**Kick-off: air shroud for the short 1U server**

Our server customer's new short 1U model has a fanless processor heat sink. In the open chassis the fans' air takes the easy way over and beside it. We need an air shroud: a passive duct from the fans over the heat sink and memory. Service staff will also buy it as a spare. Volume is 20,000 a year.

**What it fits** (heights above the board's face)
- Two 40 x 40 x 28 mm fans side by side, tops at 33.5 mm. Beside them, leads and the holder's foot reach 7 mm. The board starts just behind them.
- The parts to cool lie in a strip 82 mm wide, starting 20 mm behind the fans. The strip runs 4 mm past the fan pair on one side and stops 2 mm short of it on the other.
- Fin tips at 33 mm, memory at 33.65 mm, chassis lid at 34.9 mm.
- Free board width is 100 mm, centred on the strip. Lengthwise, the drive backplane stands 8 mm ahead of the fans' inlet faces. Board connectors 10 mm high, beside the memory, stand 162 mm behind those faces. Memory may run on past the duct.

**Targets**
- Carry off 80 W with an air rise of 15 °C. The fans raise up to 50 Pa in the duct.
- Cover at least the first 85 mm of the strip, with no more than 2 mm open over the fins.
- Air up to 60 °C; UL 94 V-0; harmless if it touches a live board.
- In and out by hand with the lid off, no tools, under 10 N.
- 25 g at most, so that it never loads the board.
- Each one carries a printed part number.

**Cost and making**
Aim for under €3 each, with at most €3,000 of tooling. The maker is a small plastics converting shop that can spare one operator, about 1,600 hours a year.

---

**What the air and the lid demand**

Carrying 80 W at a rise of 15 °C takes 80 / (1.2 x 1,005 x 15) = 0.0044 m³/s, or 4.4 l/s. Through an opening about 81 x 34 mm that is 1.6 m/s, so speed is no problem. The problem is where the air goes: any gap over the fins is an easier path than the fins themselves.

The height is tight. Memory tops out at 33.65 mm and the lid is at 34.9 mm, so the roof and both its clearances share 1.25 mm. That decides the thickness, and with it most of the design.

The mechanical loads are small: the part's own weight, 50 Pa from inside, and a technician's hand.

**A roof that fits in 1.25 mm**

A moulded duct is the first idea. With a 1 mm wall it leaves only 0.25 mm for both clearances and weighs about 28 g, over the limit. A 0.5 mm wall is too thin to fill over this length, and a mould of this size does not fit a €3,000 tooling budget. Thin folded aluminium would fit the height, but it could short a live board.

That leaves plastic film folded into a channel. I choose black flame-retardant polycarbonate, UL 94 V-0. It softens at about 150 °C, far above the 60 °C air. Polyester film begins to soften not far above the service temperature, so its folds could creep open.

The thickness follows from sag. With the folds taken as hinges, 0.5 mm film over the 89 mm clear span sags 5wL⁴/(32Et³) = 5 x 5.9e-6 x 89⁴ / (32 x 2,300 x 0.5³) = 0.2 mm. Film of 0.25 mm sags four times as much, 0.8 mm, which leaves only 0.2 mm of the height for both clearances. So the film is 0.5 mm.

I put the underside of the roof at 34 mm and its top at 34.5 mm. That leaves 1 mm over the fins, 0.35 mm over the memory, 0.5 mm over the fans and 0.4 mm under the lid.

**Two widths, because the fans and the strip do not line up**

A straight channel would be simplest. If it is narrow enough to hug the 80 mm fan pair, with 81 mm clear, it cannot pass over an 82 mm strip. If it is wide enough for the strip, with 89 mm clear, it leaves 9 mm beside the fans for air to run back, and nothing locates it sideways.

So the roof has a wide part and a narrower tongue, each with its own pair of walls:

- **Wide part:** 115 mm long and 90 mm wide outside. Its clear width leaves 3.5 mm on each side of the strip. A wall folded 5° out of true moves its lower edge 33.5 x sin 5° = 2.9 mm, and the shroud can shift 0.5 mm on the fans, so while it sits straight the walls nominally stay off the parts by under 0.1 mm. The blank's 0.25 mm tolerance can use that up, so the folds must be truer than 5°. Its 1 mm of total play also lets it turn 2 to 3° on the fans, which can bring a long wall against the parts near the outlet; they then stop it.
- **Tongue:** 82 mm wide outside and 81 mm clear, which gives the fan pair 0.5 mm of play on each side. Its walls are 36.9 mm long. In the normal position, level with the fans' inlet faces, they flank the full 28 mm of the fans and reach 8.9 mm beyond.

Because the strip is offset from the fans, the short walls stand in from the long ones by 7 mm on one side and 1 mm on the other.

The long walls are 34.5 mm deep and stand on the board. The short walls are only 26 mm deep. Their edges are 8.5 mm above the board's face and clear the 7 mm leads and holder foot. All lower corners have a 5 mm radius, so that they do not catch on leads on the way down.

**Held by what is already there**

At 50 Pa the roof, about 13,400 mm², is pushed up with at most 0.67 N. The shroud weighs 0.14 N, so it will lift. Clips or screws would stop that, but they add parts, labour and a step for the technician. The lid is only 0.4 mm above, so I let it be the stop. The gap over the fins then grows to 1.4 mm, still under 2 mm. This also makes a foam strip over the fins unnecessary.

Sideways, the short walls locate on the fans. Lengthwise, the shroud floats between the backplane and the board connectors, 8 mm one way and 10 mm the other. I size the tongue and the wide part so that both ends of that travel work.

**One blank, one die, four folds**

The whole shroud is one piece. The flat blank is 152 mm long and about 157 mm wide, or 132 mm at the tongue. It is cut from slit coil in one stroke of a steel-rule die. Such a die is cheap enough for 20,000 a year and holds the outline within about 0.25 mm.

Neighbouring walls fold along different lines, so they must be parted or the film would tear at the step. One knife cut on each side does this, drawn 0.1 mm wide. It runs through the short wall's fold and stops there, so the roof stays whole across 80 mm. A single rule makes each cut and leaves no waste to strip.

The folds are made off the press, over a heated form, and cool on it. Polycarbonate folded cold over a plain form springs back, while a hot fold keeps its angle. The inside radius is one film thickness, 0.5 mm. All four folds go the same way, so a simple form will do.

Hot folding is the slow step. I estimate 160 s a piece, which is about 890 hours a year.

**The part number**

The only bought part is a self-adhesive polyester label, 36 x 11 mm, printed on the roll. Its corners have a 2 mm radius so that they do not lift. It sits inside the long wall on the side with the 7 mm step, 2 mm from the outlet and 1 mm from the lower edge, on flat film well clear of the fold. At the outlet end, a label that peels is blown away from the fans.

**Order of assembly**

1. Cut the blank.
2. Fold the two short walls, then the two long ones.
3. Wipe the wall and press the label on, after the hot work is done.
4. Check the wall angles.
5. In the server, fit the board, heat sink, memory and fans, lower the shroud, and close the lid.

**Check against the brief**

- **80 W at 15 °C rise:** to be tested. The duct needs 4.4 l/s, or 5.0 l/s at 60 °C, where air weighs 1.06 kg/m³, but the share of air that goes through the fins must be measured. With 35% bypass the fans must move 5.0 / 0.65 = 7.7 l/s, to be compared with their curve.
- **Cover 85 mm of the strip:** met. It covers 104 mm in the normal position and 96 mm when pushed against the backplane. Pushed the other way, the short walls still end 1.1 mm before the strip.
- **At most 2 mm over the fins:** met, 1.4 mm with the roof against the lid.
- **Fit under the lid and over the memory:** to be tested. The nominal gaps are 0.4 mm and 0.35 mm, but sag takes up to 0.2 mm of the latter, and the blank's 0.25 mm tolerance can take the rest. The film would then touch the memory lightly, so the long walls must become 0.12 mm deeper, which still clears the lid.
- **Free width and length:** met with the shroud straight, 90 mm in 100 mm and 152 mm in 170 mm. Width is missed with it turned against the parts and a wall leaning out 5°: 3.5 + 2.9 = 6.4 mm, with 5 mm free on each side. The long walls' folds must be held within 2°.
- **60 °C, V-0, harmless on a live board:** met for the shroud by the choice of film. The label is 0.05 g of polyester with no V-0 rating of its own, so its burning on the film is to be tested.
- **By hand, under 10 N:** met by calculation. The weight is 0.14 N, and short walls leaning 5° inward press on the fans with about 0.3 N each, so lifting takes under 1 N. On the way in, such walls must first be spread over the fans by hand, which takes about the same 0.3 N each.
- **25 g:** met. 22,950 mm² x 0.5 mm x 1.2 g/cm³ = 13.8 g, or 14 g with the label.
- **Part number:** the label gives it a place, though it can be read only with the shroud out. The number isn't in the model yet and must be specified in the label's order.
- **Operator's hours:** not yet shown. Folding takes an estimated 890 of the 1,600 hours, which leaves 128 s a piece for all other steps; to be timed on the first batch.
- **€3 each and €3,000 of tooling:** not costed. The single blank, the steel-rule die and the absence of fasteners and seals serve both, but film, label, labour, die and heated form must be priced before release.

Three weak spots stay open:

- **Leakage:** there is no gasket. At the step, openings 6.5 mm and 0.5 mm wide let air back out: 7 x 34 = 238 mm², about 8% of the wide section. More passes under the short walls. I estimate 25 to 35% bypass in all, still to be tested. If the fins get too little air, flaps must close the step.
- **No lengthwise stop of its own:** the shroud relies on the backplane and connectors staying where they are, which the customer has yet to confirm.
- **Weak keying:** turned end for end, it is kept out only by the leads and holder's foot under its long walls, and by tall parts near the strip's edges under its tongue. Service staff must be told that the narrow end goes to the fans; the roof needs a mark for this, which isn't in the model yet.

design.py (build123d, millimetres) builds the pieces and their assembly, and ends with product, the parts list, where each made piece names the folder of its shop programs. Its other words: bodies: what moves as one, the first standing still; joins: how the copies of a body hold; order: each copy with the way it comes from, and how far; part_of: the larger machine; yearly: how many are made in a year; spec: the ratings, loads, sizes and flows of such a product; tools: tool points with their payload.

FILE: design.py
"""Air shroud for a short 1U server: one blank of black film with four walls folded down, and its label."""
from build123d import *


# Film
FILM = 0.5  # flame-retardant polycarbonate, UL 94 V-0
FOLD_R = FILM
FOLD_OUTER_R = FOLD_R + FILM

# Duct: x runs from the outlet to the inlet, y from the near long wall to the far one, z up from the server's board
LENGTH = 152
DUCT_LENGTH = 115  # the wide part, over heat sink and memory; the modules run on out of its open end
WIDTH = 90
FIN_TOP = 33  # fin tips of a 1U heat sink, 26 high on a processor of 7
FIN_GAP = 1  # under 2, against bypass; the roof so clears a standard DIMM, 31.25 high on a socket seat of 2.4
HEIGHT = FIN_TOP + FIN_GAP + FILM  # to the top of the roof, 0.4 under the lid of a 1U chassis 43 high
CORNER_R = 5  # lower corners of all four walls

# Inlet: flanks two standard 40 x 40 fans, which stand on the chassis floor, 6.5 below the board's face, and end 0.5 under the roof
FAN = 40
FAN_PLAY = 1
INLET_WIDTH = 2 * FAN + FAN_PLAY + 2 * FILM
INLET_DEPTH = 26  # from the top of the roof to the edge of the short walls
FAR_STEP = 1  # the far short wall stands in by this much
INLET_FAR = WIDTH - FAR_STEP
INLET_NEAR = INLET_FAR - INLET_WIDTH
SLIT = 0.1  # a single knife cut parts each short wall from its long neighbour, and ends at the fold
INLET_START = DUCT_LENGTH + SLIT

# Each pair of walls: from x, to x, near face, far face, depth
DUCT = (0, DUCT_LENGTH, 0, WIDTH, HEIGHT)
INLET = (INLET_START, LENGTH, INLET_NEAR, INLET_FAR, INLET_DEPTH)

# Label, bought on the roll, inside the near long wall
LABEL_LENGTH = 36
LABEL_HEIGHT = 11
LABEL_R = 2
LABEL_FILM = 0.1  # polyester with its adhesive
LABEL_END_MARGIN = 2  # to the outlet
LABEL_EDGE_MARGIN = 1  # to the wall's lower edge


def channel(start, end, near, far, depth):
    """A length of roof with a wall folded down on each side."""
    with BuildPart() as part:
        with BuildSketch(Plane.YZ.offset(start)) as section:
            with Locations(((near + far) / 2, HEIGHT - depth)):
                Rectangle(far - near, depth, align=(Align.CENTER, Align.MIN))
                Rectangle(far - near - 2 * FILM, depth - FILM, align=(Align.CENTER, Align.MIN), mode=Mode.SUBTRACT)
            fillet(section.vertices().group_by(Axis.Y)[1], FOLD_R)
            fillet(section.vertices().group_by(Axis.Y)[-1], FOLD_OUTER_R)
        extrude(amount=end - start)
        fillet(part.edges().filter_by(Axis.Y).group_by(Axis.Z)[0], CORNER_R)
    return part.part


def make_shroud():
    with BuildPart() as shroud:
        add(channel(*DUCT))
        add(channel(*INLET))
        # The roof runs on whole between the two slits
        with BuildSketch(Plane.XY.offset(HEIGHT)):
            with Locations((DUCT_LENGTH + SLIT / 2, (INLET_NEAR + INLET_FAR) / 2)):
                Rectangle(SLIT, INLET_WIDTH - 2 * FOLD_OUTER_R)
        extrude(amount=-FILM)
    return shroud.part


def make_label():
    with BuildPart() as label:
        with BuildSketch():
            RectangleRounded(LABEL_LENGTH, LABEL_HEIGHT, LABEL_R)
        extrude(amount=LABEL_FILM)
    return label.part


if __name__ == "__main__":
    label_seat = (LABEL_END_MARGIN + LABEL_LENGTH / 2, FILM, LABEL_EDGE_MARGIN + LABEL_HEIGHT / 2)
    assembly = Compound(children=[
        Location((0, 0, 0)) * make_shroud(),  # Shroud-1
        Location(label_seat, (-90, 0, 0)) * make_label(),  # Label-1
    ])

product = {
    "name": "Server air shroud",
    "yearly": 20000,
    "part_of": "1U server",
    "pieces": {
        "Shroud": {"folder": "shroud", "material": "PC V0", "finish": "black plastic"},  # the film has a fine grain
        "Label": {"bought": f"self-adhesive polyester label {LABEL_LENGTH} x {LABEL_HEIGHT}, kiss-cut on a release liner",
                  "material": "PET", "finish": "light grey plastic", "grams": 0.05},
    },
    "bodies": {"shroud": ["Shroud-1", "Label-1"]},
    "joins": [["Label-1", "Shroud-1", "glue"]],  # the label's own pressure-sensitive adhesive
    "order": [{"put": ["Shroud-1"]}, {"put": ["Label-1"], "from": [0, 1, 0], "travel": 20}],
    "spec": {
        "size": [LENGTH, WIDTH, HEIGHT],
        "grams": 14,
        "swap": {"pull": [0, 0, 1], "grip": "Shroud-1", "tools": False},  # with the server off and its lid, which alone keeps it down, removed
        "air": {"in": [1, 0, 0], "watts": 80, "rise": 15},  # the server's fans and processor
    },
}
